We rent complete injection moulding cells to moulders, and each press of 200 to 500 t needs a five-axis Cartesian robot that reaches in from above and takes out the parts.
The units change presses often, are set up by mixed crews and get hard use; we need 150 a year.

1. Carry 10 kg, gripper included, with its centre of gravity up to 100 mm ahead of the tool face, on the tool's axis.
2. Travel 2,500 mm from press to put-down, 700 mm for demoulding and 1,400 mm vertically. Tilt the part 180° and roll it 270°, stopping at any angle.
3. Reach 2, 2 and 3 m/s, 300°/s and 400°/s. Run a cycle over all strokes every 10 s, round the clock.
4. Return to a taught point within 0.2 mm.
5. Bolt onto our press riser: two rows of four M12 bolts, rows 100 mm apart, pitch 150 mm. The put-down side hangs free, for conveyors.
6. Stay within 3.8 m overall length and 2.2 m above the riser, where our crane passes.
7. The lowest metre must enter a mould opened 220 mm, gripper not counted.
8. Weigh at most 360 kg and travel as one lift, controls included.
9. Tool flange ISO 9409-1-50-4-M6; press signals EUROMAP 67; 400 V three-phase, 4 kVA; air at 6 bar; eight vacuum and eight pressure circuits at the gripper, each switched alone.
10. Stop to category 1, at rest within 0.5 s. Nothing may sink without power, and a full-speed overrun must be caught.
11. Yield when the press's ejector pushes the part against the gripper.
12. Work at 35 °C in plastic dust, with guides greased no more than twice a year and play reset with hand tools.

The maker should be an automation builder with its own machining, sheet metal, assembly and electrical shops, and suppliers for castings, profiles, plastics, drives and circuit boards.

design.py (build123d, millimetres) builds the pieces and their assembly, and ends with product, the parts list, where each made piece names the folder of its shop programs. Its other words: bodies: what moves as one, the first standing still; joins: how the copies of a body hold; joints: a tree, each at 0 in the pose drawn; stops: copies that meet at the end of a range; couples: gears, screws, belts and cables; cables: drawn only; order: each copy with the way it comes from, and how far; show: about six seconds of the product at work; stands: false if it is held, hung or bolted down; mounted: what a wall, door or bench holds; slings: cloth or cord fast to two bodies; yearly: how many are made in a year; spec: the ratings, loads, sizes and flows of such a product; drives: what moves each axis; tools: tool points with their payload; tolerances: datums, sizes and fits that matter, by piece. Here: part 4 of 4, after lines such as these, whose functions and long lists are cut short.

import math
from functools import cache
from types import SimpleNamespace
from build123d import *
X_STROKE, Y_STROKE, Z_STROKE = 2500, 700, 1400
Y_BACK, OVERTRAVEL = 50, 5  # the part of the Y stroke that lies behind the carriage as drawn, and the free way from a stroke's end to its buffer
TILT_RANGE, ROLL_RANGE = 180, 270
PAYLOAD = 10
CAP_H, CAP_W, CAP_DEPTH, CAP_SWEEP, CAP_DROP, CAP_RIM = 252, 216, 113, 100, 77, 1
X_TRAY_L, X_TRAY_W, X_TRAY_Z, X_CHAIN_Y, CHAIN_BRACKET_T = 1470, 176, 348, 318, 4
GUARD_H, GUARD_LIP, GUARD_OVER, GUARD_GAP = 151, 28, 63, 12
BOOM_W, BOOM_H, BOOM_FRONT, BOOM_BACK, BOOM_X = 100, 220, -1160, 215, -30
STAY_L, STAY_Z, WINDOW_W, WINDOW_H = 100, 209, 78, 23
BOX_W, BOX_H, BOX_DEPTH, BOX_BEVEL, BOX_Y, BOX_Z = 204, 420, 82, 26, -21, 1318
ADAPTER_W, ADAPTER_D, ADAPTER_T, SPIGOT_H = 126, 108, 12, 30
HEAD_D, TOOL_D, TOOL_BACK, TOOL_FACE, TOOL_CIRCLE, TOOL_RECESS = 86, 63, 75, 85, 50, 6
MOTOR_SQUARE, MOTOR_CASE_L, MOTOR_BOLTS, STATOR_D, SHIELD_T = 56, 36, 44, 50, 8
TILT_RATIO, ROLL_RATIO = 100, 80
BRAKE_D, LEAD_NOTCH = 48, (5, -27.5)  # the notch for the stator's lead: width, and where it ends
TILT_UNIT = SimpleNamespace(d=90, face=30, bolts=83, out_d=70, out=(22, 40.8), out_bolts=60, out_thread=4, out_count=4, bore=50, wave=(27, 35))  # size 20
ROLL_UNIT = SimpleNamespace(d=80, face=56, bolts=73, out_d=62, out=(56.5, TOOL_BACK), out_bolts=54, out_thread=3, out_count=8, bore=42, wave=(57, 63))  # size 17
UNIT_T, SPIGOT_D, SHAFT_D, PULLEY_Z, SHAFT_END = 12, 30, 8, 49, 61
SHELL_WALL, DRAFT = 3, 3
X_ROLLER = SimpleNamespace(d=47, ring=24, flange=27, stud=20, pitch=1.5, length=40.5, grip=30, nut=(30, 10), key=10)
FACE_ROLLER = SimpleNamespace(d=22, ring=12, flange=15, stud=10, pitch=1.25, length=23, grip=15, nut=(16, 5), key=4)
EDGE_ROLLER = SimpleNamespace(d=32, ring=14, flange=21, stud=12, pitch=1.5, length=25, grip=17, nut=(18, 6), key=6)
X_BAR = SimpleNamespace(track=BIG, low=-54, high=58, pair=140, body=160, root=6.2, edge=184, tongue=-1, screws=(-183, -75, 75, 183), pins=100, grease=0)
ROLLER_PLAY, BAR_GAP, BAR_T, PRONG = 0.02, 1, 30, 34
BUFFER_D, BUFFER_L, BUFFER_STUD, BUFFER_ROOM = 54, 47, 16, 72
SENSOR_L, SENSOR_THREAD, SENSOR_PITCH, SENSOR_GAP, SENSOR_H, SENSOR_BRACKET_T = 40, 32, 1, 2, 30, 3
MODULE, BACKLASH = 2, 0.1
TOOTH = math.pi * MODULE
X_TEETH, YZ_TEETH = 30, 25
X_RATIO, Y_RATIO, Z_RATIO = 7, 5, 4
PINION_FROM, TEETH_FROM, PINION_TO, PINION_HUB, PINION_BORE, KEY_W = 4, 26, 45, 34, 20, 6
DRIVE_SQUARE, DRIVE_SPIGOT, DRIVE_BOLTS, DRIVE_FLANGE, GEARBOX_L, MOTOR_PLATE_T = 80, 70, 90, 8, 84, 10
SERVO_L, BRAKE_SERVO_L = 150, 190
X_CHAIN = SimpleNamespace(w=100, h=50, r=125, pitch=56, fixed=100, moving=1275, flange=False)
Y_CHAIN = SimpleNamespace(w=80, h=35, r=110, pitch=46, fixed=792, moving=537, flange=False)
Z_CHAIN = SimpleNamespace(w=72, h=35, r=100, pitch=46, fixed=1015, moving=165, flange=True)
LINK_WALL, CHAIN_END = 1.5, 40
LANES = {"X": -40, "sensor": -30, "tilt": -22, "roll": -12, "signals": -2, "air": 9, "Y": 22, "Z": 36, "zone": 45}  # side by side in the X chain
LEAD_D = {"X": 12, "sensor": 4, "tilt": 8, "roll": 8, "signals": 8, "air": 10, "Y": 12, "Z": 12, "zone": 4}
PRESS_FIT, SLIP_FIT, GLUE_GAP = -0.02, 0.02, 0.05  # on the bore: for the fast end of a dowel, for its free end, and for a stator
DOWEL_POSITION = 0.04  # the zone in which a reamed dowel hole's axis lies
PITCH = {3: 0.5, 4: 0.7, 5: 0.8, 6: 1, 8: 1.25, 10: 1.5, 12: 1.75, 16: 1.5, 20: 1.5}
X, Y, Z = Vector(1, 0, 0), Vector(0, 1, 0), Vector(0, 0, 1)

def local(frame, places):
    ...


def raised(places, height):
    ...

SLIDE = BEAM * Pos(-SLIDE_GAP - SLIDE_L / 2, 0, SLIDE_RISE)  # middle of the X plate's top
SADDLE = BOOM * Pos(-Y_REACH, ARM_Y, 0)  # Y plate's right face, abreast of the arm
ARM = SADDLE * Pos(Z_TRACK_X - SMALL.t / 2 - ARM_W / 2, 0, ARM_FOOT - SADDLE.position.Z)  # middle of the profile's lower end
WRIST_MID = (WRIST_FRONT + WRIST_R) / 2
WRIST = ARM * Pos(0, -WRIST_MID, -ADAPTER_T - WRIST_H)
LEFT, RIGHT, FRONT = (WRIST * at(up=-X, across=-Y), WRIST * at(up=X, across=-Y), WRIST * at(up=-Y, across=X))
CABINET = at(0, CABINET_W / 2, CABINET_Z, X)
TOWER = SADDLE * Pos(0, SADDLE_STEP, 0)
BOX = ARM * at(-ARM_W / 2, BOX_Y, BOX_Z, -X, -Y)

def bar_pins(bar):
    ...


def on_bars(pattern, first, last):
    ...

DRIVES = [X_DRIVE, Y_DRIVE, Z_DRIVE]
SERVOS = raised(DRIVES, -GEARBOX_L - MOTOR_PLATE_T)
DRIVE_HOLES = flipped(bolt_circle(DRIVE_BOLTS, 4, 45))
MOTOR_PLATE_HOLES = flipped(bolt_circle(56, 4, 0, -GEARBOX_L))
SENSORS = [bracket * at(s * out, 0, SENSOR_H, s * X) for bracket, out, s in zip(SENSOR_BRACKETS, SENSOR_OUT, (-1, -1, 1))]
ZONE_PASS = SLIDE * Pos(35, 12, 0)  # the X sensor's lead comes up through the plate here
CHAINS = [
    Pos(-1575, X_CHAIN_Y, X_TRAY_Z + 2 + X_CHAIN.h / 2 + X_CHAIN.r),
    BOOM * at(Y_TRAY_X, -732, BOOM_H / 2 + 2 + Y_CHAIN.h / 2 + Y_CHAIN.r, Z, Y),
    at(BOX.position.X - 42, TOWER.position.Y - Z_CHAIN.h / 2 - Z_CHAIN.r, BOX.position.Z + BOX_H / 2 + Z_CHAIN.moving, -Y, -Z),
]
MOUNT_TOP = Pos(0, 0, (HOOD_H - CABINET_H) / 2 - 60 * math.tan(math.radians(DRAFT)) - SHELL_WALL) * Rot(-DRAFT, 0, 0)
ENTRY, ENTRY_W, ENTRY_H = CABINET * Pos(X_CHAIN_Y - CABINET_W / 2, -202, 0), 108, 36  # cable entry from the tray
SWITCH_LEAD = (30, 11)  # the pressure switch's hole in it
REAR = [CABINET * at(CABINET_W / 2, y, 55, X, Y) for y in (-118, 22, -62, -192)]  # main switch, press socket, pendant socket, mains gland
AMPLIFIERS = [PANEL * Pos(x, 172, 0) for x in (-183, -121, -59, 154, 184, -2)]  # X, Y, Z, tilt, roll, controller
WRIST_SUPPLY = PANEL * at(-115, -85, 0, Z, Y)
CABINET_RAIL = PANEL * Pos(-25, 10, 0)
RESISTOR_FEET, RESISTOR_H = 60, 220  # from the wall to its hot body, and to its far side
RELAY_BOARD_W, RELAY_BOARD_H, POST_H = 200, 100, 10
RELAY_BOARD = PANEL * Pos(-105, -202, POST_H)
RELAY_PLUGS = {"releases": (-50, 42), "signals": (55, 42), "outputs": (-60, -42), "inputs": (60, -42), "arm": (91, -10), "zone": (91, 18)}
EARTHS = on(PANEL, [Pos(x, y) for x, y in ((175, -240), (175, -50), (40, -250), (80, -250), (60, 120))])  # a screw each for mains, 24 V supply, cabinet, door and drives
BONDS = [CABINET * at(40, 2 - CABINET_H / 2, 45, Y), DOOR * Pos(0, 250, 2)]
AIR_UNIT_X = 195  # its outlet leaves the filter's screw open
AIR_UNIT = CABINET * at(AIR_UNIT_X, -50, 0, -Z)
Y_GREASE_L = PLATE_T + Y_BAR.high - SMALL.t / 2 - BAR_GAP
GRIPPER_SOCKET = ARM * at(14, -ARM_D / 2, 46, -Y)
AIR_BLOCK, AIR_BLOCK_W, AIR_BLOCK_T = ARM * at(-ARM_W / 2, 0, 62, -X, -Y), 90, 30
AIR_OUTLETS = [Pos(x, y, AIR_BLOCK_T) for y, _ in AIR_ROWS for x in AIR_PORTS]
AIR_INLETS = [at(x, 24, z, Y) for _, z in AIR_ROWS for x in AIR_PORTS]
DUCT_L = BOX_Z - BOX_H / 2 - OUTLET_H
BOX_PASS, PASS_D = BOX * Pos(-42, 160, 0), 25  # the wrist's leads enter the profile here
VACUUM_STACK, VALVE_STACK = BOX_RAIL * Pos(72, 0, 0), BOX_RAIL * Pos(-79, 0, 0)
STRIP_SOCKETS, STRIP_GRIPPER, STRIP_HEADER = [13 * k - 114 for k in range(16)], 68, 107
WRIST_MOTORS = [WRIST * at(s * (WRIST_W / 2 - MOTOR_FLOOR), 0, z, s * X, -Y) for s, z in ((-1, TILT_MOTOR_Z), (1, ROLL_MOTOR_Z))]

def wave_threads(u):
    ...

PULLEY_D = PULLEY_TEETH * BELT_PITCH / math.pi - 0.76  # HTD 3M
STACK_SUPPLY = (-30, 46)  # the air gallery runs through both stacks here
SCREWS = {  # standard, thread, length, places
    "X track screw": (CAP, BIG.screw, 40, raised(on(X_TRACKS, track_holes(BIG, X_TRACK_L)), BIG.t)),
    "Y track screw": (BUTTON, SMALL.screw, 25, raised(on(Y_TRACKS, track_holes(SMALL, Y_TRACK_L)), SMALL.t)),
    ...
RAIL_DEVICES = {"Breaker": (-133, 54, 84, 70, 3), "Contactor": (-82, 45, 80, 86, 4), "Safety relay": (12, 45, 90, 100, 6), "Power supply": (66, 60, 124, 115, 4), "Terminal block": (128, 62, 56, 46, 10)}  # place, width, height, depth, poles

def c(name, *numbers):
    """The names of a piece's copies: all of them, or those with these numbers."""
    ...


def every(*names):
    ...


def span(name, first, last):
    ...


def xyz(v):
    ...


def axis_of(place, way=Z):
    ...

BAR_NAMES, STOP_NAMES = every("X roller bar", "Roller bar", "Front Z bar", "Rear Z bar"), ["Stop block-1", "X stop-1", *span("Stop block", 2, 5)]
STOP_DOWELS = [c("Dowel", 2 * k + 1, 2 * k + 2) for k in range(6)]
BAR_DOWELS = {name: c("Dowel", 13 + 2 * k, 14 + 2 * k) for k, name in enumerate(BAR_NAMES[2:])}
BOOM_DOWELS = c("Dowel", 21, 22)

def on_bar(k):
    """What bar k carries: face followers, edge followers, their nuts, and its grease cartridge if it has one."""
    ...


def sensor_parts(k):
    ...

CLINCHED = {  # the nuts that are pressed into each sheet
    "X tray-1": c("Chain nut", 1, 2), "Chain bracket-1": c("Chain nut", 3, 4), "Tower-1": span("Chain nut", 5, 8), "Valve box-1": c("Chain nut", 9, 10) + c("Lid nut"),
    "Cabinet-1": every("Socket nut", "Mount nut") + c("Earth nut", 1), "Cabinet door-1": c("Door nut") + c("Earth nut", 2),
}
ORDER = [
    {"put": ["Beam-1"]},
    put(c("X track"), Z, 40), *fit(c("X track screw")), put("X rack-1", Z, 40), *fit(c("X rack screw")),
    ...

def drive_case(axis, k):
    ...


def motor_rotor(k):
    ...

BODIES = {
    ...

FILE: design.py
    "X carriage": [
        *every("X plate", "X roller bar", "X dowel", "X bar screw", "Guard", "Guard spacer", "Guard screw", "Chain bracket", "Chain bracket screw", "Buffer block", "Buffer block screw"),
        *(copy for k in (0, 1) for some in on_bar(k) for copy in some), *BOOM_DOWELS, *c("Buffer", 1, 2), *sensor_parts(1), *sensor_parts(2),
        *every("Cantilever", "Cantilever screw", "Cantilever cap", "Cantilever cap screw", "Y track", "Y track screw", "Y rack", "Y rack screw", "Y tray", "Y tray screw", "Y chain", "Nose cover", "Nose cheek", "Nose screw"),
        *drive_case("X", 0), "Servo case-1", *STOP_NAMES[2:4], *span("Stop screw", 9, 16), *STOP_DOWELS[2], *STOP_DOWELS[3], *span("Chain screw", 3, 6), *CLINCHED["Chain bracket-1"],
    ],
    "Y carriage": [
        *every("Y plate", "Roller bar", "Front Z bar", "Rear Z bar", "Bar screw", "Z drive bracket", "Z bracket screw", "Tower", "Tower screw", "Z chain"),
        *(copy for k in range(2, 6) for some in (*on_bar(k), BAR_DOWELS[BAR_NAMES[k]]) for copy in some), *span("Buffer", 3, 6),
        *every("Y grease cartridge", "Stay", "Tower grommet"), *drive_case("Y", 1), "Servo case-2", *drive_case("Z", 2), "Brake servo case-1", *span("Chain screw", 7, 10), *CLINCHED["Tower-1"],
    ],
    "arm": [
        *every("Arm", "Z track", "Z track screw", "Z rack", "Z rack screw", "Arm cap", "Arm cap screw", "Valve box", "Valve box screw", "Valve box lid", "Lid screw", "Vacuum stack", "Valve stack"),
        *every("Valve strip", "Strip standoff", "Strip screw", "Duct", "Duct screw", "Air block", "Air block screw", "Air fitting", "Small air fitting", "Rail clamp", "Outlet cover", "Gripper socket", "Wrist adapter", "Adapter screw", "Spigot screw"),
        *every("Wrist housing", "Left wrist cover", "Right wrist cover", "Wrist cover screw", "Wrist plug", "Wrist plug screw", "Motor case", "End shield", "Stator", "Motor bearing outer", "Brake", "Encoder"),
        *every("Motor washer", "Wave washer", "Motor screw", "Shield screw", "Brake screw", "Tilt belt", "Roll belt", "Tilt cap", "Tilt reducer housing", "Cheek cap", "Cheek screw", "Pivot bearing outer"),
        "Rail-2", *c("Shaft bearing outer", 1, 2), *STOP_NAMES[4:], *span("Stop screw", 17, 24), *STOP_DOWELS[4], *STOP_DOWELS[5], *sensor_parts(3), "Arm grommet-1", *c("Chain screw", 11, 12), *CLINCHED["Valve box-1"],
    ],
    "knuckle": [*every("Knuckle", "Knuckle screw", "Pivot", "Pivot bearing inner", "Head", "Head screw", "O-ring", "Tilt reducer output", "Roll reducer housing", "Roll reducer screw"), *span("Shaft bearing outer", 3, 6)],
    "flange": every("Tool plate", "Tool plate screw", "Tool pin", "Roll reducer output"),
    **{f"{axis} pinion": [pinion, f"{axis} gearbox output-1", f"End washer-{k}", f"Pinion screw-{k}"] for k, (axis, pinion) in enumerate(zip("XYZ", every("X pinion", "Pinion")), 1)},
    **{f"{axis} rotor": [rotor, f"{axis} gearbox input-1"] for axis, rotor in zip("XYZ", every("Servo rotor", "Brake servo rotor"))},
    "tilt rotor": motor_rotor(1),
    "roll rotor": motor_rotor(2),
    "tilt input": ["Tilt shaft-1", "Tilt wave generator-1", "Plain pulley-1", "Pulley screw-3", *c("Shaft bearing inner", 1, 2)],
    "cross shaft": ["Gear shaft-1", "Mitre gear-1", "Gear screw-1", "Clip-1", "Plain pulley-2", "Pulley screw-4", *c("Shaft bearing inner", 3, 4)],
    "roll input": ["Gear shaft-2", "Mitre gear-2", "Gear screw-2", "Clip-2", "Roll wave generator-1", *c("Shaft bearing inner", 5, 6)],
}

JOINS = [
    *([pin, seat, "press"] for seat, pins in (("X plate-1", c("X dowel")), ("Cantilever-1", BOOM_DOWELS), *BAR_DOWELS.items(), *zip(STOP_NAMES, STOP_DOWELS)) for pin in pins),
    *([nut, sheet, "press"] for sheet, nuts in CLINCHED.items() for nut in nuts),
    *([copy, "Valve box-1", "press"] for copy in c("Strip standoff")),
    *([copy, "Rail-1", "clamp"] for copy in every(*RAIL_DEVICES)),  # by the sprung clip that each is sold with
    *([copy, "Rail-2", "clamp"] for copy in every("Vacuum stack", "Valve stack", "Rail clamp")),
    ["Nose cheek-1", "Nose cover-1", "glue"],
    *([f"Stator-{k}", f"Motor case-{k}", "glue"] for k in (1, 2)),
    *([f"Rotor-{k}", f"Motor shaft-{k}", "glue"] for k in (1, 2)),
    *([f"Motor bearing inner-{k + 1}", f"Motor shaft-{k // 2 + 1}", "press"] for k in range(4)),
    *([f"Shaft bearing inner-{k + 1}", every("Tilt shaft", "Gear shaft")[k // 2], "press"] for k in range(6)),
    *([f"Clip-{k}", f"Gear shaft-{k}", "snap"] for k in (1, 2)),
    ["Pivot bearing inner-1", "Pivot-1", "press"],
    ["Tool pin-1", "Tool plate-1", "press"],
]


def joint(name, kind, base, moves, place, way, limits=None):
    return {"name": name, "type": kind, "on": base, "moves": moves, "at": xyz(place.position), "axis": xyz(way), **({"range": limits} if limits else {})}


def spindle(name, base, place):
    return joint(name, "hinge", base, name, place, axis_of(place))


TRAVEL = {name: [start - OVERTRAVEL, start + stroke + OVERTRAVEL] for name, start, stroke in (("traverse", 0, X_STROKE), ("demould", -Y_BACK, Y_STROKE), ("lift", 0, Z_STROKE))}  # from buffer to buffer
JOINTS = [
    joint("traverse", "slide", "beam", "X carriage", SLIDE, -X, TRAVEL["traverse"]),
    joint("demould", "slide", "X carriage", "Y carriage", SADDLE, -Y, TRAVEL["demould"]),
    joint("lift", "slide", "Y carriage", "arm", ARM, -Z, TRAVEL["lift"]),
    joint("tilt", "hinge", "arm", "knuckle", WRIST, X, [0, TILT_RANGE]),
    joint("roll", "hinge", "knuckle", "flange", WRIST, -Y, [-ROLL_RANGE / 2, ROLL_RANGE / 2]),
    *(spindle(f"{axis} {part}", base, drive) for axis, base, drive in zip("XYZ", ("X carriage", "Y carriage", "Y carriage"), DRIVES) for part in ("pinion", "rotor")),
    spindle("tilt input", "arm", LEFT), spindle("tilt rotor", "arm", WRIST_MOTORS[0]),
    spindle("roll input", "knuckle", FRONT), spindle("cross shaft", "knuckle", RIGHT), spindle("roll rotor", "arm", WRIST_MOTORS[1]),
]

LINEAR = list(zip("XYZ", ("traverse", "demould", "lift"), every("X pinion", "Pinion"), (X_TEETH, -YZ_TEETH, YZ_TEETH), (X_RATIO, Y_RATIO, Z_RATIO)))
COUPLES = [
    *({"follows": f"{axis} pinion", "drive": name, "ratio": 360 / (teeth * TOOTH), "between": [pinion, f"{axis} rack-1"]} for axis, name, pinion, teeth, _ in LINEAR),
    *({"follows": f"{axis} rotor", "drive": f"{axis} pinion", "ratio": ratio, "between": [f"{axis} gearbox input-1", f"{axis} gearbox output-1"], "unit": True} for axis, _, _, _, ratio in LINEAR),
    {"follows": "tilt input", "drive": "tilt", "ratio": -TILT_RATIO, "between": ["Tilt wave generator-1", "Tilt reducer output-1"], "unit": True},
    {"follows": "tilt rotor", "drive": "tilt input", "between": ["Pulley-1", "Plain pulley-1"], "belt": "Tilt belt-1"},
    {"follows": "roll input", "drive": "roll", "ratio": ROLL_RATIO, "between": ["Roll wave generator-1", "Roll reducer output-1"], "unit": True},
    {"follows": "cross shaft", "drive": "roll input", "ratio": -1, "between": ["Mitre gear-1", "Mitre gear-2"]},
    {"follows": "roll rotor", "drive": "cross shaft", "between": ["Pulley-2", "Plain pulley-2"], "belt": "Roll belt-1"},  # it also turns one for one with the tilt, which the controller adds
]


def linear_drive(name, servo, newton_metres, ratio, teeth, speed):
    """The force at the rack, from the motor's rated torque; it gives three times as much at its peak."""
    rated = newton_metres * ratio * 0.96 / (teeth * MODULE / 2000)
    return {"joint": name, "by": servo, "rated": round(rated), "peak": round(3 * rated), "speed": speed, "brake": True}


def thread(male, d, start, end, pitch=None):
    return {"male": male, "d": d, "pitch": pitch or PITCH[d], "from": xyz(start), "to": xyz(end)}


def made(material, finish, *names):
    return {name: {"folder": name.lower().replace(" ", "_"), "material": material, "finish": finish} for name in names}


def bought(what, material, finish, grams, *threads, **more):
    return {"bought": what, "material": material, "finish": finish, "grams": grams, **({"threads": list(threads)} if threads else {}), **more}


def cam_follower(what, r, grams):
    return bought(f"sealed cam follower {what}, {r.d} x {r.ring}, hexagon socket at both ends", "bearing steel 100Cr6", "steel", grams, thread(True, r.stud, Z * (3 - r.grip), Z * -r.length, r.pitch))


def spacer(d, length, stud, grams):
    threads = thread(True, d, Z * 0, Z * -stud), thread(False, d, Z * length, Z * (length - 2 * d - 1))
    return bought(f"hexagon spacer M{d} x {length}, male and female", "free-cutting steel 11SMnPb30", "zinc steel", grams, *threads)


def gearbox(axis, ratio):
    what = f"planetary gearbox size 80, {ratio}:1, square output flange"
    return {
        f"{axis} gearbox case": bought(what, "aluminium 6061-T6", "aluminium", 1220, *(thread(False, 4, p.position, p.position + Z * 12) for p in MOTOR_PLATE_HOLES)),
        f"{axis} gearbox output": bought(what, "alloy steel 42CrMo4", "steel", 550, thread(False, 6, Z * (PINION_TO - 5.5), Z * (PINION_TO - 21.5))),
        f"{axis} gearbox input": bought(what, "alloy steel 42CrMo4", "steel", 200),
    }


def wave_unit(name, u, what, grams):
    return {
        f"{name} reducer housing": bought(what, "alloy steel 42CrMo4", "steel", grams[0]),
        f"{name} reducer output": bought(what, "alloy steel 42CrMo4", "steel", grams[1], *(thread(False, u.out_thread, *ends) for ends in wave_threads(u))),
        f"{name} wave generator": bought(what, "alloy steel 42CrMo4", "steel", grams[2]),
    }


def pair(first, second, what, finish, grams):
    return {first: bought(what, "steel C45", finish, grams[0]), second: bought(what, "steel C45", "steel", grams[1])}


BLUE, PALE, BLACK = "#1558dc plastic", "#e6e7e6 paint", "black paint"
PIECES = {
    **made("aluminium 6063-T6", "#e4e6e7 anodised aluminium", "Beam", "Arm"),
    **made("aluminium 6063-T6", "#b4b7bd anodised aluminium", "Cantilever"),
    **made("steel C45", "steel", "X track", "Y track", "Z track", "X rack", "Y rack", "Z rack"),  # the racks are greased by hand at each service
    **made("case-hardening steel 16MnCr5", "steel", "X pinion", "Pinion"),
    **made("alloy steel 42CrMo4", "steel", "Motor shaft", "Tilt shaft", "Gear shaft"),
    **made("steel DC01", "zinc steel", "End washer", "Zone cam", "Sensor bracket"),
    **made("aluminium 6061-T6", "black anodised aluminium", "X stop", "X plate", "X roller bar", "Y plate", "Roller bar", "Front Z bar", "Rear Z bar", "Z drive bracket", "Stop block", "Buffer block", "Wrist adapter", "Air block"),
    **made("aluminium 6061-T6", "aluminium", "Motor case", "End shield", "Tilt cap", "Cheek cap", "Knuckle", "Pivot", "Head", "Tool plate"),
    **made("aluminium 6061-T6", "#9c9ea1 anodised aluminium", "Wrist housing"),
    **made("aluminium 5052-H32", "aluminium", "Mounting plate", "Cantilever cap", "Arm cap"),
    **made("aluminium 5052-H32", PALE, "Valve box lid", "Duct", "Outlet cover"),
    **made("aluminium 5052-H32", BLACK, "Valve box", "Y tray", "Guard"),
    **made("steel DC01", PALE, "X tray", "Cabinet", "Cabinet door"),
    **made("mild steel S235", BLACK, "Chain bracket", "Tower"),
    **made("ABS", BLUE, "Cabinet cover", "End cap", "Nose cover", "Nose cheek"),
    **made("PA12", "#1558dc paint", "Left wrist cover", "Right wrist cover"),
    **made("FR4", "green plastic", "Relay board", "Valve strip"),
    **{name: {"bought": f"{standard} M{d}x{length}"} for name, (standard, d, length, _) in SCREWS.items()},
    **{f"{name} bearing {ring}": {"bought": f"BEARING {size}"} for name, size in (("Motor", 698), ("Shaft", 688), ("Pivot", 6805)) for ring in ("inner", "outer")},
    **{name: {"bought": what} for name, what in (
        ("X follower nut", "ISO4035 M20x1.5"), ("Edge follower nut", "ISO4035 M12x1.5"), ("Follower nut", "ISO4035 M10x1.25"), ("X dowel", "ISO2338 10x30"), ("Dowel", "ISO2338 8x24"), ("Tool pin", "ISO2338 6x14"), ("Lid nut", "CLINCH M4"),
        ("Socket nut", "CLINCH M4"), ("Door nut", "CLINCH M4"), ("Mount nut", "CLINCH M5"), ("Earth nut", "CLINCH M5"), ("Sensor nut", "ISO4035 M8x1"),
        ("Chain nut", "CLINCH M5"), ("Strip standoff", "STANDOFF M3x10"), ("Motor washer", "ISO7089 M4"), ("Earth washer", "ISO7089 M5"), ("O-ring", "ORING 27x1.5"),
    )},
    # With the arm at full reach and load, one X follower bears 4.7 kN of its rated 28 kN.
    "X follower": cam_follower("NUKR47", X_ROLLER, 380),
    "X eccentric follower": cam_follower("NUKRE47 with eccentric bush", X_ROLLER, 400),
    "Follower": cam_follower("CF10", FACE_ROLLER, 45),
    "Eccentric follower": cam_follower("CFES10 with eccentric stud", FACE_ROLLER, 45),
    "Edge follower": cam_follower("CF12-1", EDGE_ROLLER, 105),
    "Eccentric edge follower": cam_follower("CFES12-1 with eccentric stud", EDGE_ROLLER, 105),
    "Y grease cartridge": bought("sprung grease stick cartridge M16x1.5 x 43", "acetal (POM)", "yellow plastic", 12, thread(True, 16, Z * 0, Z * -Y_GREASE_L)),
    "Grease cartridge": bought("sprung grease stick cartridge M16x1.5 x 30", "acetal (POM)", "yellow plastic", 9, thread(True, 16, Z * 0, Z * -BAR_T)),
    "Buffer": bought("elastomer profile damper 54 x 47, stroke 22, 330 J in an emergency stop, steel base with stud M12", "TPU", "black rubber", 110, thread(True, 12, Z * 0, Z * -BUFFER_STUD)),
    "Reference sensor": bought("inductive sensor M8x1 x 40, 24 V PNP 200 mA, 3 mm on all metals", "stainless steel 304", "steel", 12, thread(True, 8, Z * 0, Z * -SENSOR_THREAD, SENSOR_PITCH)),
    "Clip": bought("circlip DIN 471 8 x 0.8", "spring steel", "blackened steel", 0.2, flexible=True),
    "Wave washer": bought("wave washer for a bearing 19, 1.3 high when free", "spring steel", "blackened steel", 0.2, flexible=True),
    "X chain": bought("drag chain 100 x 50, R125, 32 links, end brackets with strain relief combs", "PA6", "black plastic", 1900, flexible=True),
    "Y chain": bought("drag chain 80 x 35, R110, 36 links, end brackets with strain relief combs", "PA6", "black plastic", 1200, flexible=True),
    "Z chain": bought("drag chain 72 x 35, R100, 32 links, end brackets with strain relief combs", "PA6", "black plastic", 1000, flexible=True),
    "Cap spacer": spacer(8, CAP_DEPTH - SHELL_WALL, 14, 125),
    "Guard spacer": spacer(5, GUARD_GAP, 8, 5),
    "Stay": spacer(6, STAY_L, 10, 67),
    "Board spacer": spacer(3, POST_H, 5, 2),
    "Cap sleeve": bought("compression limiter 10 x 8.4 x 3.1", "free-cutting steel 11SMnPb30", "zinc steel", 0.5),
    "Cover mount": bought("rubber mount 15 x 10, M5 male and female", "rubber NR", "black rubber", 5, thread(True, 5, Z * 0, Z * -5), thread(False, 5, MOUNT_TOP.position, (MOUNT_TOP * Pos(0, 0, -6)).position)),
    "Motor plate": bought("gearbox's adapter plate for a motor 80 square", "aluminium 6061-T6", "aluminium", 100, *(thread(False, 5, p.position, p.position - Z * MOTOR_PLATE_T) for p in raised(DRIVE_HOLES, GEARBOX_L))),
    **gearbox("X", X_RATIO), **gearbox("Y", Y_RATIO), **gearbox("Z", Z_RATIO),
    **pair("Servo case", "Servo rotor", "AC servo motor 400 V 750 W, 2.39 Nm at 3000 rpm, 6000 rpm at most, 80 square, multi-turn absolute encoder, 24 V brake of 3.2 Nm", "black paint", (2300, 800)),
    **pair("Brake servo case", "Brake servo rotor", "AC servo motor 400 V 1500 W, 4.77 Nm at 3000 rpm, 6000 rpm at most, 80 square, multi-turn absolute encoder, 24 V brake of 9 Nm", "black paint", (3500, 1100)),
    **pair("Stator", "Rotor", "frameless servo motor 50 x 14, 48 V 283 W, 0.5 Nm at 5400 rpm", "copper", (100, 35)),
    **pair("Brake", "Brake disc", "spring-applied brake 48 x 14, 24 V 6 W, 0.62 Nm", "blackened steel", (130, 10)),
    # The wrist's encoders count turns without power. Their zero is set once, with a level on the tool's face and the pin at the bottom.
    **pair("Encoder", "Encoder disc", "multi-turn absolute encoder kit 40 x 12, 5 V, 17 bit and 16 bit of turns, without battery", "black plastic", (22, 6)),
    **wave_unit("Tilt", TILT_UNIT, "strain wave reducer size 20, 100:1, flat, with crossed-roller bearing", (240, 260, 70)),
    **wave_unit("Roll", ROLL_UNIT, "strain wave reducer size 17, 80:1, flat, with crossed-roller bearing", (190, 200, 50)),
    **{
        name: bought(f"timing pulley HTD 3M, 24 teeth, bore 8, {kind} flanges", "aluminium 6061-T6", "aluminium", grams, thread(False, 3, (SHAFT_D / 2, 0, 6), (PULLEY_D / 2, 0, 6)))
        for name, kind, grams in (("Pulley", "with", 9), ("Plain pulley", "without", 8))
    },
    "Tilt belt": bought("timing belt HTD 420-3M-6", "rubber CR", "black rubber", 6),
    "Roll belt": bought("timing belt HTD 264-3M-6", "rubber CR", "black rubber", 4),
    "Mitre gear": bought("mitre gear module 1, 20 teeth, bore 6, hardened", "steel C45", "blackened steel", 18, thread(False, 3, (3, 0, 16), (8, 0, 16))),
    "Wrist plug": bought("keyed plug block for two motors with brakes and encoders, 48 V 16 A", "PA6-GF30", "grey plastic", 40),
    "Gripper socket": bought("keyed panel socket M16, 8 poles, 24 V", "PA6-GF30", "black plastic", 20, thread(True, 16, Z * 0, Z * -12)),
    "Air fitting": bought("push-in fitting M5 for tube 6", "brass C360", "black plastic", 4, thread(True, 5, Z * 0, Z * -4)),
    "Small air fitting": bought("push-in fitting M5 for tube 4", "brass C360", "black plastic", 3, thread(True, 5, Z * 0, Z * -4)),
    "Rail clamp": bought("end bracket 10 wide, a rail clip that its own screw wedges fast", "PA6 V0", "grey plastic", 15),
    "Vacuum stack": bought("manifold of 8 vacuum generators with two-wire vacuum switches and a silencer, 24 V 8 W, on a rail clip", "PBT-GF30", "light grey plastic", 750),
    "Valve stack": bought("manifold of 8 solenoid valves 3/2, 24 V 8 W, on a rail clip", "PBT-GF30", "white plastic", 850),
    "Rail": bought("top-hat rail EN 60715 35 x 7.5 x 350", "galvanised steel DX51D", "zinc steel", 115),
    "Servo drive": bought("servo drive 400 V 1.5 kW, 12 A peak, 24 V logic, safe torque off, brake output, braking chopper, link terminals", "PC-ABS V0", "dark grey plastic", 1600),
    "Wrist drive": bought("servo drive 48 V DC, 10 A, 15 A peak, 24 V logic, safe torque off, brake output, braking chopper with resistor", "PC-ABS V0", "dark grey plastic", 400),
    "Wrist supply": bought("power supply 400 V to 48 V 960 W, 1440 W for 4 s, with fuse", "aluminium 5052-H32", "aluminium", 1500),
    "Controller": bought("motion controller 24 V 25 W, five axes, fieldbus, RS-485", "PC-ABS V0", "grey plastic", 1300),
    "Breaker": bought("circuit breaker, 3 poles, 400 V 16 A, on a rail clip", "PC-ABS V0", "white plastic", 350),
    "Contactor": bought("contactor, 3 poles, 400 V 18 A, 24 V coil, on a rail clip", "PC-ABS V0", "grey plastic", 420),
    "Safety relay": bought("safety relay, 24 V, three inputs of two channels, instant contacts and contacts delayed by 0.5 s, on a rail clip", "PC-ABS V0", "yellow plastic", 320),
    "Power supply": bought("power supply 400 V to 24 V 240 W with fuse, on a rail clip", "PC-ABS V0", "light grey plastic", 750),
    "Terminal block": bought("terminal block, 10 ways, 400 V 24 A, on a rail clip", "PA6 V0", "grey plastic", 120),
    "Braking resistor": bought("braking resistor 100 ohm 400 W in free air, finned, in a guard on stand-off feet, with thermal cut-out", "aluminium 6063-T6", "aluminium", 1800),
    "Resistor grommet": bought("rubber grommet 12, bore 8", "rubber EPDM", "black rubber", 1),
    "Air filter": bought("vent grille 128 square with filter mat, IP54", "PC-ABS V0", "light grey plastic", 90),
    "Fan": bought("fan 120 x 25, 24 V 8 W, 60 m3/h through its filters", "PBT-GF30 V0", "black plastic", 160),
    "Main switch": bought("main switch, 3 poles, 400 V 20 A, lockable", "PA6 V0", "red plastic", 110),
    "Press socket": bought("panel socket Han 32 A size, 50 poles, EUROMAP 67", "aluminium A380", "grey paint", 220),
    "Pendant socket": bought("keyed panel socket M20, 19 poles, for the pendant, whose stop button has four contacts", "zinc", "nickel", 45, thread(True, 20, Z * 0, Z * -18)),
    "Mains gland": bought("cable gland M20x1.5 with clamp", "PA6 V0", "grey plastic", 12, thread(True, 20, Z * 0, Z * -10)),
    "Lock nut": bought("lock nut M20x1.5", "brass C360", "nickel", 6, thread(False, 20, Z * 0, Z * 4)),
    "Cable entry": bought("membrane grommet 108 x 36 with strain relief, pierced for 9 cables", "rubber EPDM", "black rubber", 25),
    "Tower grommet": bought("oval rubber grommet 78 x 23", "rubber EPDM", "black rubber", 4),
    "Arm grommet": bought("rubber grommet 25, bore 21", "rubber EPDM", "black rubber", 2),
    "Air unit": bought("filter regulator G1/4 with shut-off valve, gauge, pressure switch and push-in fittings 10, 6 bar", "aluminium A380", "grey paint", 300),
}


def lead(d, finish, *stretches):
    """A cable along stretches (body, frame, points). A point is x, y, z in that frame, and the way that the cable heads there."""
    points = [[body, xyz((frame * Pos(*p[:3])).position), xyz(axis_of(frame, Vector(p[3]).normalized()))] for body, frame, some in stretches for p in some]
    return {"d": d, "finish": finish, "through": points}


def in_chain(k, side):
    chain, (base, carrier) = (X_CHAIN, Y_CHAIN, Z_CHAIN)[k], list(BODIES)[k:k + 2]
    loop = [(chain.fixed + CHAIN_END, side, -chain.r, -X), (0, side, -chain.r, -X), (-chain.r, side, 0, Z), (0, side, chain.r, X)]
    return [(base, CHAINS[k], loop), (carrier, CHAINS[k], [(chain.moving + CHAIN_END * (not chain.flange), side, chain.r, X)])]


HERE = Pos(0, 0, 0)
Y_LANE, Z_LANE = -8, -6  # how the lanes shift in the next two chains
ENTRY_X, ENTRY_Y, _ = local(CABINET, [ENTRY])[0].position
TRAY_Y, TRAY_Z = ENTRY.position.Y, ENTRY.position.Z
AMPLIFIER_X = [p.position.X for p in local(CABINET, AMPLIFIERS)]
AMPLIFIER_LOW, AMPLIFIER_HIGH = 87, 257
PASS_X, PASS_Y, _ = local(BOX, [BOX_PASS])[0].position
BOX_LANE = local(BOX, [CHAINS[2]])[0].position.X + Z_CHAIN.r


def along_beam(lane):
    y = TRAY_Y + LANES[lane]
    return [("beam", HERE, [(x, y, X_TRAY_Z + 2.5 + LEAD_D[lane] / 2, -X) for x in (-300, -1200)]), *in_chain(0, LANES[lane])]


def from_cabinet(lane, x, z, level=160):
    """From the underside of an amplifier, over the switchgear and out through the entry, to the X carriage."""
    out = ENTRY_X + LANES[lane]
    inside = [(x, AMPLIFIER_LOW, z, -Y), (x, 70, z, -Y), (out, ENTRY_Y + 70, level, -Y), (out, ENTRY_Y, level - 70, -Z), (out, ENTRY_Y, -10, -Z)]
    return [("beam", CABINET, inside), *along_beam(lane)]


def along_cantilever(lane):
    """From the X chain up into the Y chain, and out through the tower's window."""
    side, (x, _, z) = LANES[lane] + Y_LANE, CHAINS[1].position
    climb = [(-146 + 0.7 * side, TRAY_Y - 10 + 0.7 * side, 710, (1, -0.5, 1.3)), (x + side, BOOM_BACK - 25, z - Y_CHAIN.r, -Y)]
    return [("X carriage", HERE, climb), *in_chain(1, -side), ("Y carriage", HERE, [(x + side, TOWER.position.Y + 10, z + Y_CHAIN.r, Y)])]


def up_the_arm(lane):
    """Round behind the tower, under its wing and through the Z chain into the valve box."""
    side, (x, y, _) = Z_LANE - LANES[lane], CHAINS[2].position
    turn = [(-210, -45 - side, 950, (-1, 0, -0.55)), (x + side, y + Z_CHAIN.r + 45, 880, -Y), (x + side, y + Z_CHAIN.r, 925, Z)]
    return [*along_cantilever(lane), ("Y carriage", HERE, turn), *in_chain(2, side)]


def wrist_cable(lane, amplifier, side):
    x, y, z = PASS_X, PASS_Y, 42 - Z_LANE + LANES[lane]
    box = [(BOX_LANE, 200, z, -Y), (15, y, z, -X), (x - side + z, y, z, -X), (x - side, y, 0, -Z), (x - side, y - 35, -35, -Y)]
    profile = [(0, side, BOX_Z - 100, -Z), (0, side, 0, -Z), (0, side, -ADAPTER_T - 25, -Z)]
    return lead(LEAD_D[lane], "orange rubber", *from_cabinet(lane, AMPLIFIER_X[amplifier], 108, 130), *up_the_arm(lane), ("arm", BOX, box), ("arm", ARM, profile))


def wrist_lead(d, k, x, y, depth, radius):
    """From the wrist's plug down the front of the pockets to a stator, brake or encoder of motor k."""
    motor = WRIST_MOTORS[k]
    end = (WRIST.inverse() * motor * Pos(radius, 0, -depth)).position
    way = [(x, WRIST_MID - 21, 189 - y, -Y), (x, y, 217, -Z), (x, y, (209, 128)[k], -Z), (end.X, y, end.Z + 13, -Z), (end.X, y + 13, end.Z, Y), (*end, Y)]
    return lead(d, "black rubber", ("arm", WRIST, way))

def terminal(name, pole, side, copy=0):
    """A terminal of the switchgear, in the cabinet's frame."""
    x, width, height, depth, poles = RAIL_DEVICES[name]
    return (CABINET.inverse() * CABINET_RAIL * Pos(x + 47 * copy + width * ((pole + 0.5) / poles - 0.5), side * 0.375 * height, depth - 17)).position


def wire(d, *points, finish="grey rubber"):
    return lead(d, finish, ("beam", CABINET, points))


def arch(d, start, end, way, reach, finish="grey rubber"):
    """A jumper between two terminals that face the same way."""
    start, end = Vector(start), Vector(end)
    middle, run = (start + end) / 2, end - start
    return wire(d, (*start, way), (*(middle + way * (reach - middle.dot(way))), run - way * run.dot(way)), (*end, -way), finish=finish)


def lug(screw, way, sign=1):
    """Where an earth wire leaves its screw that way, or arrives at it."""
    spot = (CABINET.inverse() * screw * Pos(0, 0, 2.5)).position + way * 5 * sign
    return (*spot, way)


def earth_wire(*points):
    return wire(3.5, *points, finish="green rubber")


def jumpers(d, xs, z, finish):
    """From drive to drive, over their tops."""
    return [arch(d, (a + 4, AMPLIFIER_HIGH, z), (b - 4, AMPLIFIER_HIGH, z), Y, AMPLIFIER_HIGH + min((b - a) / 2 - 4, 25), finish) for a, b in zip(xs, xs[1:])]


def into(amplifier, x, z):
    """Where a wire enters an amplifier from below."""
    return AMPLIFIER_X[amplifier] + x, AMPLIFIER_LOW, z, Y


def gripper_tube(k):
    """From module k, counted from the top, down the valve box's side and the duct to its passage in the air block. Vacuum tubes are 6 across, pressure tubes 4."""
    kind, n = divmod(k, 8)
    d, port, lane = (6, 4)[kind], (VALVE_MODULES + VACUUM_MODULES)[-1 - k], (-90, -76)[kind]
    z = (60 - 6.2 * n, 50 - 4.4 * n)[kind]
    x, level = (BOX_Y - 16.5 + 6.3 * (n % 4), 21.5 - 6.6 * (n // 4)) if kind == 0 else (BOX_Y + 8.3 + 4.3 * (n % 3), 23 - 4.4 * (n // 3))
    turn = port + lane + 60
    box = [(-60, port, 14, -X), (lane, turn, 14 + (z - 14) / 5, (0, -1, (z - 14) / 60))]
    box += [(lane, turn - 10 - (z - 14), z, -Y)] * (turn - z > -135) + [(lane, -125, z, -Y)] * (kind == 0 and n < 4)
    box += [((lane + x) / 2, (-178, -172)[kind], (z + level) / 2, (x - lane, -30, level - z)), (x, -BOX_H / 2 + 1, level, -Y), (x, 10 - BOX_H / 2 - DUCT_L, level, -Y)]
    inlet = AIR_INLETS[8 * kind + (2 * (n % 4) + n // 4 if kind == 0 else sorted(range(8), key=lambda i: i % 3).index(n))]
    return lead(d, "blue plastic", ("arm", BOX, box), ("arm", AIR_BLOCK * inlet, [(0, 0, 17, -Z)]))


VACUUM_MODULES, VALVE_MODULES = [17 + 12 * k for k in range(8)], [-136 + 14 * k for k in range(8)]  # along the valve box
STRIP_FACE = BOX_W / 2 - POST_H - 1.6
MAIN_SWITCH, PRESS, PENDANT, GLAND = (p.position.Y for p in local(CABINET, REAR))
BOARD_X, BOARD_Y, _ = local(CABINET, [RELAY_BOARD])[0].position
SUPPLY_X, SUPPLY_Y, _ = local(CABINET, [WRIST_SUPPLY])[0].position


def plug(name, way=-Z):
    """The top of a plug on the relay board."""
    return BOARD_X + RELAY_PLUGS[name][0], BOARD_Y + RELAY_PLUGS[name][1], 30, way


def from_board(lane, name):
    """From the relay board out through the entry, to the X carriage."""
    (x, y, *_), out = plug(name), ENTRY_X + LANES[lane]
    return [("beam", CABINET, [plug(name, Z), ((x + out) / 2, (y + ENTRY_Y) / 2, 30 + (out - x) / 2, X), (out, ENTRY_Y, 25, -Z), (out, ENTRY_Y, -10, -Z)]), *along_beam(lane)]


# Supply rails
#   400 V three-phase, 16 A: mains cord, gland, main switch, breaker, two contactors in series, then to the Z, Y and X drives and to the wrist supply.
#   565 V link: jumpers join the three servo drives; the Z drive's chopper feeds the braking resistor, 400 W, which takes about 200 W at a cycle of 10 s.
#   48 V, 20 A, 30 A peak: from the wrist supply to both wrist drives, which make the encoders' 5 V.
#   24 V, 10 A: from the power supply (fed behind the breaker) through the terminal block to controller, safety relay, fan, and the logic and brake inputs of all five drives;
#     from the controller to the relay board, and through its fuses to the X sensor (1.5 A) and the arm's cable (2 A). About 6 A in all.
#   Earth: the cord's core has a screw of its own on the mounting plate; from there a wire each to cabinet, door, 24 V supply and drives, and on in the mains and motor cables.
#   Air, 6 bar: shut-off valve, filter regulator, hose of 10, the two stacks, and a tube from each of the 16 modules to the air block.
# Motors: one hybrid cable each, with power, brake and encoder cores; each brake hangs on its drive's brake output, and a fieldbus joins drives and controller
#   X, Y, Z servo: Servo drive-1 to 3, cables of 12 (4 x 1.5 mm2, 12 A peak).
#   Tilt and roll: Wrist drive-1 and 2, cables of 8 (4 x 1 mm2, 15 A peak) to the wrist plug, and from there a lead to each stator, brake and encoder.
# Sensors and outputs
#   Y reference sensor and the air unit's pressure switch: controller inputs, cables of 4. X sensor (clear of the press): relay board, cable of 4.
#   Valves, vacuum switches, Z sensor (arm up) and gripper socket: valve strip. Its shielded cable of 8 to the relay board has 24 V, an RS-485 pair and the Z sensor's own core.
#   Press (EUROMAP 67): press socket, relay board, controller. "Mould area free" also needs the X or the Z sensor's force-guided relay, whose contacts the controller reads back.
# Stop circuit, category 1
#   The pendant's stop button and the press's stop and guard contacts reach the safety relay on two channels. Its instant contacts tell the controller, which brakes all axes within 0.4 s.
#   After 0.5 s its delayed contacts drop both contactors and both torque-off channels of all five drives, and the five brakes close. They close without power too: X then stops in 0.4 m, Y in 0.3 m.
#   The stop button's other two contacts go to the press socket (A1, C1 and A2, C2), and stop the press.
CABLES = [
    lead(LEAD_D["X"], "orange rubber", *from_cabinet("X", AMPLIFIER_X[0], 158), ("X carriage", HERE, [(-205, 268, 690, (0, -0.3, 1))]), ("X carriage", SERVOS[0], [(125, 25, 24 - SERVO_L, (-1, -0.6, 0.1)), (54, 0, 24 - SERVO_L, -X)])),
    lead(LEAD_D["Y"], "orange rubber", *from_cabinet("Y", AMPLIFIER_X[1], 160), *along_cantilever("Y"), ("Y carriage", HERE, [(-210, -12, 955, (-1, 0, -0.5)), (-410, -70, 850, (-0.2, -1, -0.8))]), ("Y carriage", SERVOS[1], [(54, 0, 24 - SERVO_L, -X)])),
    lead(LEAD_D["Z"], "orange rubber", *from_cabinet("Z", AMPLIFIER_X[2], 160), *along_cantilever("Z"), ("Y carriage", HERE, [(-200, 14, 950, (-1, 0, -0.6)), (-290, 8, 875, (-0.1, -0.1, -1))]), ("Y carriage", SERVOS[2], [(54, 0, 24 - BRAKE_SERVO_L, -X)])),
    wrist_cable("tilt", 3, -4.5),
    wrist_cable("roll", 4, 4.5),
    wrist_lead(4, 0, -4, -41, 30, STATOR_D / 2 - 2), wrist_lead(2.5, 0, 1, -39.5, 51, BRAKE_D / 2), wrist_lead(2.5, 0, 4.6, -40.5, 64, 20),
    wrist_lead(4, 1, 2.6, -45.3, 30, STATOR_D / 2 - 2), wrist_lead(2.5, 1, -0.3, -41.5, 51, BRAKE_D / 2), wrist_lead(2.5, 1, -2.4, -46, 64, 20),
    lead(LEAD_D["signals"], "grey rubber", *from_board("signals", "arm"), *up_the_arm("signals"), ("arm", BOX, [(BOX_LANE, STRIP_HEADER + 8, 46, -Y), (STRIP_FACE - 11, STRIP_HEADER - 25, 46, X)])),
    lead(LEAD_D["zone"], "black rubber", *from_board("zone", "zone"), ("X carriage", HERE, [(-170, 300, 610, (0, -1, -0.3))]), ("X carriage", ZONE_PASS, [(0, 40, 25, -Y), (0, 0, -12, -Z)]), ("X carriage", SENSORS[0], [(0, 0, -SENSOR_L, Z)])),
    lead(LEAD_D["sensor"], "black rubber", *from_cabinet("sensor", AMPLIFIER_X[5] - 8, 140), ("X carriage", HERE, [(-160, 240, 575, (0.2, -1, -0.3)), (-150, 170, 558, -Y), (-150, -70, 558, -Y), (-95, -165, 532, (0.3, -1, -0.3))]), ("X carriage", SENSORS[1], [(0, 0, -SENSOR_L, Z)])),
    lead(LEAD_D["air"], "blue plastic", ("beam", AIR_UNIT, [(-36, -4, 24, -X)]), ("beam", HERE, [(-48, TRAY_Y + 10, 475, (-0.5, -0.2, -1)), (-170, TRAY_Y + LANES["air"], TRAY_Z + 4, (-1, 0, -0.3))]), *along_beam("air"), *up_the_arm("air"), ("arm", VACUUM_STACK, [(76, *STACK_SUPPLY, -X)])),
    lead(10, "blue plastic", ("arm", VACUUM_STACK, [(-69, *STACK_SUPPLY, -X)]), ("arm", VALVE_STACK, [(79, *STACK_SUPPLY, -X)])),
    *(gripper_tube(k) for k in range(16)),
    *(lead(2.5, "black rubber", ("arm", BOX, [(STRIP_FACE - 6, x - 25, 25, -X), (45, y, 25, -X)])) for x, y in zip(STRIP_SOCKETS, VALVE_MODULES + VACUUM_MODULES)),
    lead(4, "black rubber", ("arm", BOX, [(STRIP_FACE - 6, -139, 54, -X), (58, -162, 45, (-0.5, -1, -0.4)), (15, -180, 24, (-1, -0.4, -0.4)), (-3.5, 1 - BOX_H / 2, 13, -Y), (-3.5, 2 - BOX_H / 2 - DUCT_L, 13, -Y)]),
         ("arm", ARM, [(-59, 0, 142, Y), (-60, 52, 145, (0, 1, 0.3)), (-92, 78, 205, (-0.2, 0.1, 1))]), ("arm", SENSORS[2], [(0, 0, -SENSOR_L, Z)])),
    lead(4, "black rubber", ("arm", BOX, [(STRIP_FACE - 6, STRIP_GRIPPER - 25, 54, -X), (64, 70, 62, Y), (64, 135, 40, (0, 1, -0.8)), (30, 157, 16, -X), (PASS_X + 16, 154, 16, -X), (PASS_X, 153, 0, -Z), (PASS_X, 135, -18, -Y)]),
         ("arm", ARM, [(-12, -12, BOX_Z - 100, -Z), (14, -14, 70, -Z)]), ("arm", GRIPPER_SOCKET, [(0, 0, -10.5, Z)])),
    # mains and earth
    wire(12, (330, GLAND - 110, 55, Y), (260, GLAND, 55, -X), (178, GLAND, 55, -X), (141, (GLAND + MAIN_SWITCH) / 2, 55, Y), (178, MAIN_SWITCH, 55, X), finish="black rubber"),
    earth_wire((214, GLAND - 8, 52, (-1, -0.3, -0.2)), (178, GLAND - 25, 22, (-0.2, -1, -0.8)), lug(EARTHS[0], -Y, -1)),
    earth_wire(lug(EARTHS[1], Y), (165, -25, 40, (-0.6, 0.3, 1)), (146, -12, 68, -X), (*terminal("Terminal block", 9, -1), -Z)),
    earth_wire(lug(EARTHS[2], -Y), lug(BONDS[0], Z, -1)),
    earth_wire(lug(EARTHS[3], -Y), (80, -272, 30, Z), (-40, -255, 170, Z), lug(BONDS[1], X, -1)),
    earth_wire(lug(EARTHS[4], -Y), (35, 80, 14, -X), (-38, 66, 22, -X), into(2, 2, 26)),
    wire(7, (190, MAIN_SWITCH, 71, Z), (150, MAIN_SWITCH + 15, 112, (-1, 0.3, 0.2)), (60, -66, 130, (-1, 0.4, 0)), (-25, -38, 126, (-1, 0.1, 0)), (-120, -28, 104, (-1, 0.15, -0.2)), (*terminal("Breaker", 1, -1), -Z)),
    arch(7, terminal("Breaker", 1, 1), terminal("Contactor", 2, 1), Z, 102),
    arch(7, terminal("Contactor", 1, -1), terminal("Contactor", 1, -1, 1), Z, 101),
    wire(7, (*terminal("Contactor", 1, 1, 1), Z), into(2, -7, 112)),
    *jumpers(7, AMPLIFIER_X[:3], 70, "grey rubber"),
    wire(6, (*terminal("Contactor", 0, -1, 1), Z), (-72, -40, 160, (0.3, -1, 0.3)), (SUPPLY_X + 60, SUPPLY_Y, 135, -Z)),
    wire(5, (*terminal("Breaker", 0, 1), Z), (-150, 30, 125, X), (-8, 50, 132, X), (*terminal("Power supply", 0, 1), -Z)),
    # link, braking resistor and 48 V
    *jumpers(6, AMPLIFIER_X[:3], 45, "red rubber"),
    wire(7, (182, 98, -RESISTOR_FEET - 3, -Y), (182, 42, 0, Z), (182, 42, 8, Z), (150, 62, 36, (-1, 0.4, 0)), (70, 80, 44, -X), (20, 80, 44, -X), (-26, 64, 46, (-1, -0.1, 0)), into(2, 8, 48)),
    wire(6, (SUPPLY_X + 20, SUPPLY_Y, 135, Z), (-55, SUPPLY_Y, 180, X), (110, -30, 150, (1, 1, -0.6)), (AMPLIFIER_X[3], 50, 78, (0, 1, -0.5)), into(3, 0, 70)),
    *jumpers(3.5, AMPLIFIER_X[3:5], 70, "red rubber"),
    # 24 V
    arch(4, terminal("Power supply", 3, -1), terminal("Terminal block", 4, -1), Z, 124),
    wire(4, (*terminal("Terminal block", 0, 1), Z), (76, 50, 120, (-0.1, 0.5, 1)), (50, 66, 146, -X), (20, 66, 136, (-1, 0, -0.8)), into(5, 8, 112)),
    wire(3, (*terminal("Terminal block", 1, -1), Z), (80, -25, 118, (0, -0.3, 1)), (50, -34, 140, -X), (22, -28, 130, (-1, 0.2, -0.6)), (*terminal("Safety relay", 5, -1), -Z)),
    *(wire(2, (*terminal("Terminal block", 6 + k, -1), Z), (112 + 6 * k, -32, 64, -Y), (112 + 6 * k, -56, 33, -Z), finish=finish) for k, finish in enumerate(("red rubber", "blue rubber"))),
    wire(4, (*terminal("Terminal block", 2, 1), Z), (86, 45, 135, (-0.1, 0.3, 1)), (40, 55, 160, -X), (-20, 58, 150, (-1, 0, -0.3)), into(2, 18, 134)),
    wire(4, (*terminal("Terminal block", 8, 1), Z), (135, 52, 62, (1, 1, 0)), into(3, -4, 50)),
    *jumpers(4, AMPLIFIER_X[:3], 95, "blue rubber"), *jumpers(3, AMPLIFIER_X[3:5], 50, "blue rubber"),
    # stop circuit: contactors, torque off, the controller's stop input, pendant and press
    arch(3, terminal("Safety relay", 0, -1), terminal("Contactor", 2, -1, 1), Z, 102),
    wire(3, (*terminal("Safety relay", 0, 1), Z), (-55, 48, 112, -X), (*terminal("Contactor", 3, 1), -Z)),
    wire(4, (*terminal("Safety relay", 1, 1), Z), (-30, 58, 118, (-0.5, 1, 0.4)), into(2, 20, 122)),
    wire(4, (*terminal("Safety relay", 4, 1), Z), (10, 44, 130, (1, 0, 0.8)), (90, 50, 128, (1, 0.1, -0.4)), into(3, -6, 92)),
    *jumpers(4, AMPLIFIER_X[:3], 145, "yellow rubber"), *jumpers(3, AMPLIFIER_X[3:5], 92, "yellow rubber"),
    wire(3, (*terminal("Safety relay", 3, 1), Z), into(5, -8, 120)),
    wire(5, (206, PENDANT - 4, 58, -X), (165, -66, 90, (-0.5, 0, 1)), (100, -66, 132, -X), (25, -42, 132, (-1, 0.4, 0)), (*terminal("Safety relay", 3, -1), -Z)),
    wire(5, (206, PENDANT + 4, 58, -X), (160, -30, 100, (-0.4, 0.5, 1)), (90, 10, 140, (-1, 0.5, 0)), (14, 55, 138, (-0.2, 1, -0.2)), into(5, 12, 130)),
    wire(4, (206, PENDANT, 50, -X), (178, (PENDANT + PRESS - 28) / 2, 50, Y), (202, PRESS - 28, 50, X)),
    wire(5, (202, PRESS - 12, 68, -X), (165, 5, 105, (-0.5, 0, 1)), (100, -8, 134, -X), (10, -14, 134, -X), (*terminal("Safety relay", 2, -1), -Z)),
    # fieldbus, relay board and pressure switch
    *jumpers(5, [*AMPLIFIER_X[:3], AMPLIFIER_X[5]], 120, "green rubber"), *jumpers(3.5, AMPLIFIER_X[3:5], 108, "green rubber"),
    wire(5, (AMPLIFIER_X[5] + 10, AMPLIFIER_HIGH, 100, Y), (35, 278, 100, X), (125, 278, 100, X), (AMPLIFIER_X[3] - 5, AMPLIFIER_HIGH, 100, -Y), finish="green rubber"),
    wire(7, (202, PRESS + 8, 44, -X), (160, -5, 66, (-0.2, -1, 0.3)), (110, -80, 72, (-1, -0.8, 0)), (10, -140, 66, (-1, -0.3, 0)), plug("signals")),
    wire(7, (202, PRESS + 20, 44, -X), (152, 0, 78, (-0.2, -1, 0.3)), (100, -78, 82, (-1, -0.8, 0)), (0, -135, 80, (-1, -0.3, 0)), (-110, -152, 72, (-1, -0.1, -0.1)), plug("releases")),
    *(wire(6, (AMPLIFIER_X[5] + x, AMPLIFIER_LOW, 144, -Y), (x, -60, 144, -Y), (plug(name)[0] / 2, -200, 110, (plug(name)[0] / 100, -1, -0.6)), plug(name)) for name, x in (("outputs", -2), ("inputs", 8))),
    wire(4, (AIR_UNIT_X - 18, -66, -40, -Y), (150, -150, -44, (-0.4, -1, 0)), *((ENTRY_X + SWITCH_LEAD[0], ENTRY_Y + SWITCH_LEAD[1], z, Z) for z in (-10, 20)), (115, -150, 100, (-0.3, 1, 0.8)), (30, 30, 150, (-0.3, 1, 0)), into(5, 17, 142), finish="black rubber"),
]


def dowel_positions(places, d, depth):
    """Reamed holes that are held to a close position, so that both dowels of a pair go in."""
    return {"features": [{"at": xyz(p.position), "d": d, "size": "H7", "position": DOWEL_POSITION} for p in raised(places, depth)]}


TOLERANCES = {
    "X plate": dowel_positions(local(SLIDE, on_bars(bar_pins, 0, 2)), 10 + PRESS_FIT, -8),
    "X roller bar": dowel_positions(bar_pins(X_BAR), 10 + SLIP_FIT, 8),
}

product = {
    "name": "Five-axis Cartesian robot for unloading injection moulding machines",
    "yearly": 150,
    "pieces": PIECES,
    "bodies": BODIES,
    "joins": JOINS,
    "tolerances": TOLERANCES,
    "joints": JOINTS,
    "couples": COUPLES,
    "stops": [{"joint": name, "at": end, "between": [f"Buffer-{2 * k + n + 1}", STOP_NAMES[2 * k + n]]} for k, (name, ends) in enumerate(TRAVEL.items()) for n, end in enumerate(ends)],
    # The controller keeps to 5, 8 and 15 m/s2 on X, Y and Z. With 10 kg at 100 from the tool's face, the tilt bears 19 Nm at rest and 48 Nm at the lift's hardest start.
    "drives": [  # racks and pinions lie open: the robot works behind the cell's guards, whose contacts cut the drives
        linear_drive("traverse", ["Servo case-1", "Servo rotor-1"], 2.39, X_RATIO, X_TEETH, 2000),
        linear_drive("demould", ["Servo case-2", "Servo rotor-2"], 2.39, Y_RATIO, YZ_TEETH, 2000),
        linear_drive("lift", ["Brake servo case-1", "Brake servo rotor-1"], 4.77, Z_RATIO, YZ_TEETH, 3000),
        {"joint": "tilt", "by": ["Stator-1", "Rotor-1"], "rated": 28, "peak": 57, "speed": 300, "brake": True},  # the reducers' ratings; the motors could give more
        {"joint": "roll", "by": ["Stator-2", "Rotor-2"], "rated": 14, "peak": 29, "speed": 400, "brake": True, "with": "tilt"},
    ],
    "tools": [{"on": "Tool plate-1", "at": xyz((FRONT * Pos(0, 0, TOOL_FACE)).position), "payload_kg": PAYLOAD}],
    "slings": [["X chain-1", "beam", "X carriage"], ["Y chain-1", "X carriage", "Y carriage"], ["Z chain-1", "Y carriage", "arm"]],  # the chains roll off at their bend radius and never come taut
    "cables": CABLES,
    "order": ORDER,
    "show": [
        {"move": {"lift": 750}, "seconds": 0.8},
        {"move": {"demould": 250}, "seconds": 0.5},
        {"move": {"demould": 60, "roll": 20}, "seconds": 0.5},
        {"move": {"lift": 0}, "seconds": 0.8},
        {"move": {"traverse": 1250, "demould": 400, "tilt": 90, "roll": 120}, "seconds": 1.3},
        {"move": {"lift": 600}, "seconds": 0.6},
        {"move": {"lift": 0}, "seconds": 0.6},
        {"move": {"traverse": 0, "demould": 0, "tilt": 0, "roll": 0}, "seconds": 1.3},
    ],
    "stands": False,
    "mounted": ["Beam-1"],  # bolted to a riser on the press's fixed platen
    "spec": {
        "grams": 280000,
        "volts": 400, "watts": 4000, "mates": [["Tool plate-1", "PCD 50"]],
        "flows": [{"of": "air", "bar": 6, "in": xyz((AIR_BLOCK * AIR_INLETS[k] * Pos(0, 0, 14)).position), "out": xyz((AIR_BLOCK * AIR_OUTLETS[k] * Pos(0, 0, 14)).position), "bore": 2} for k in (0, 15)],
    },
}
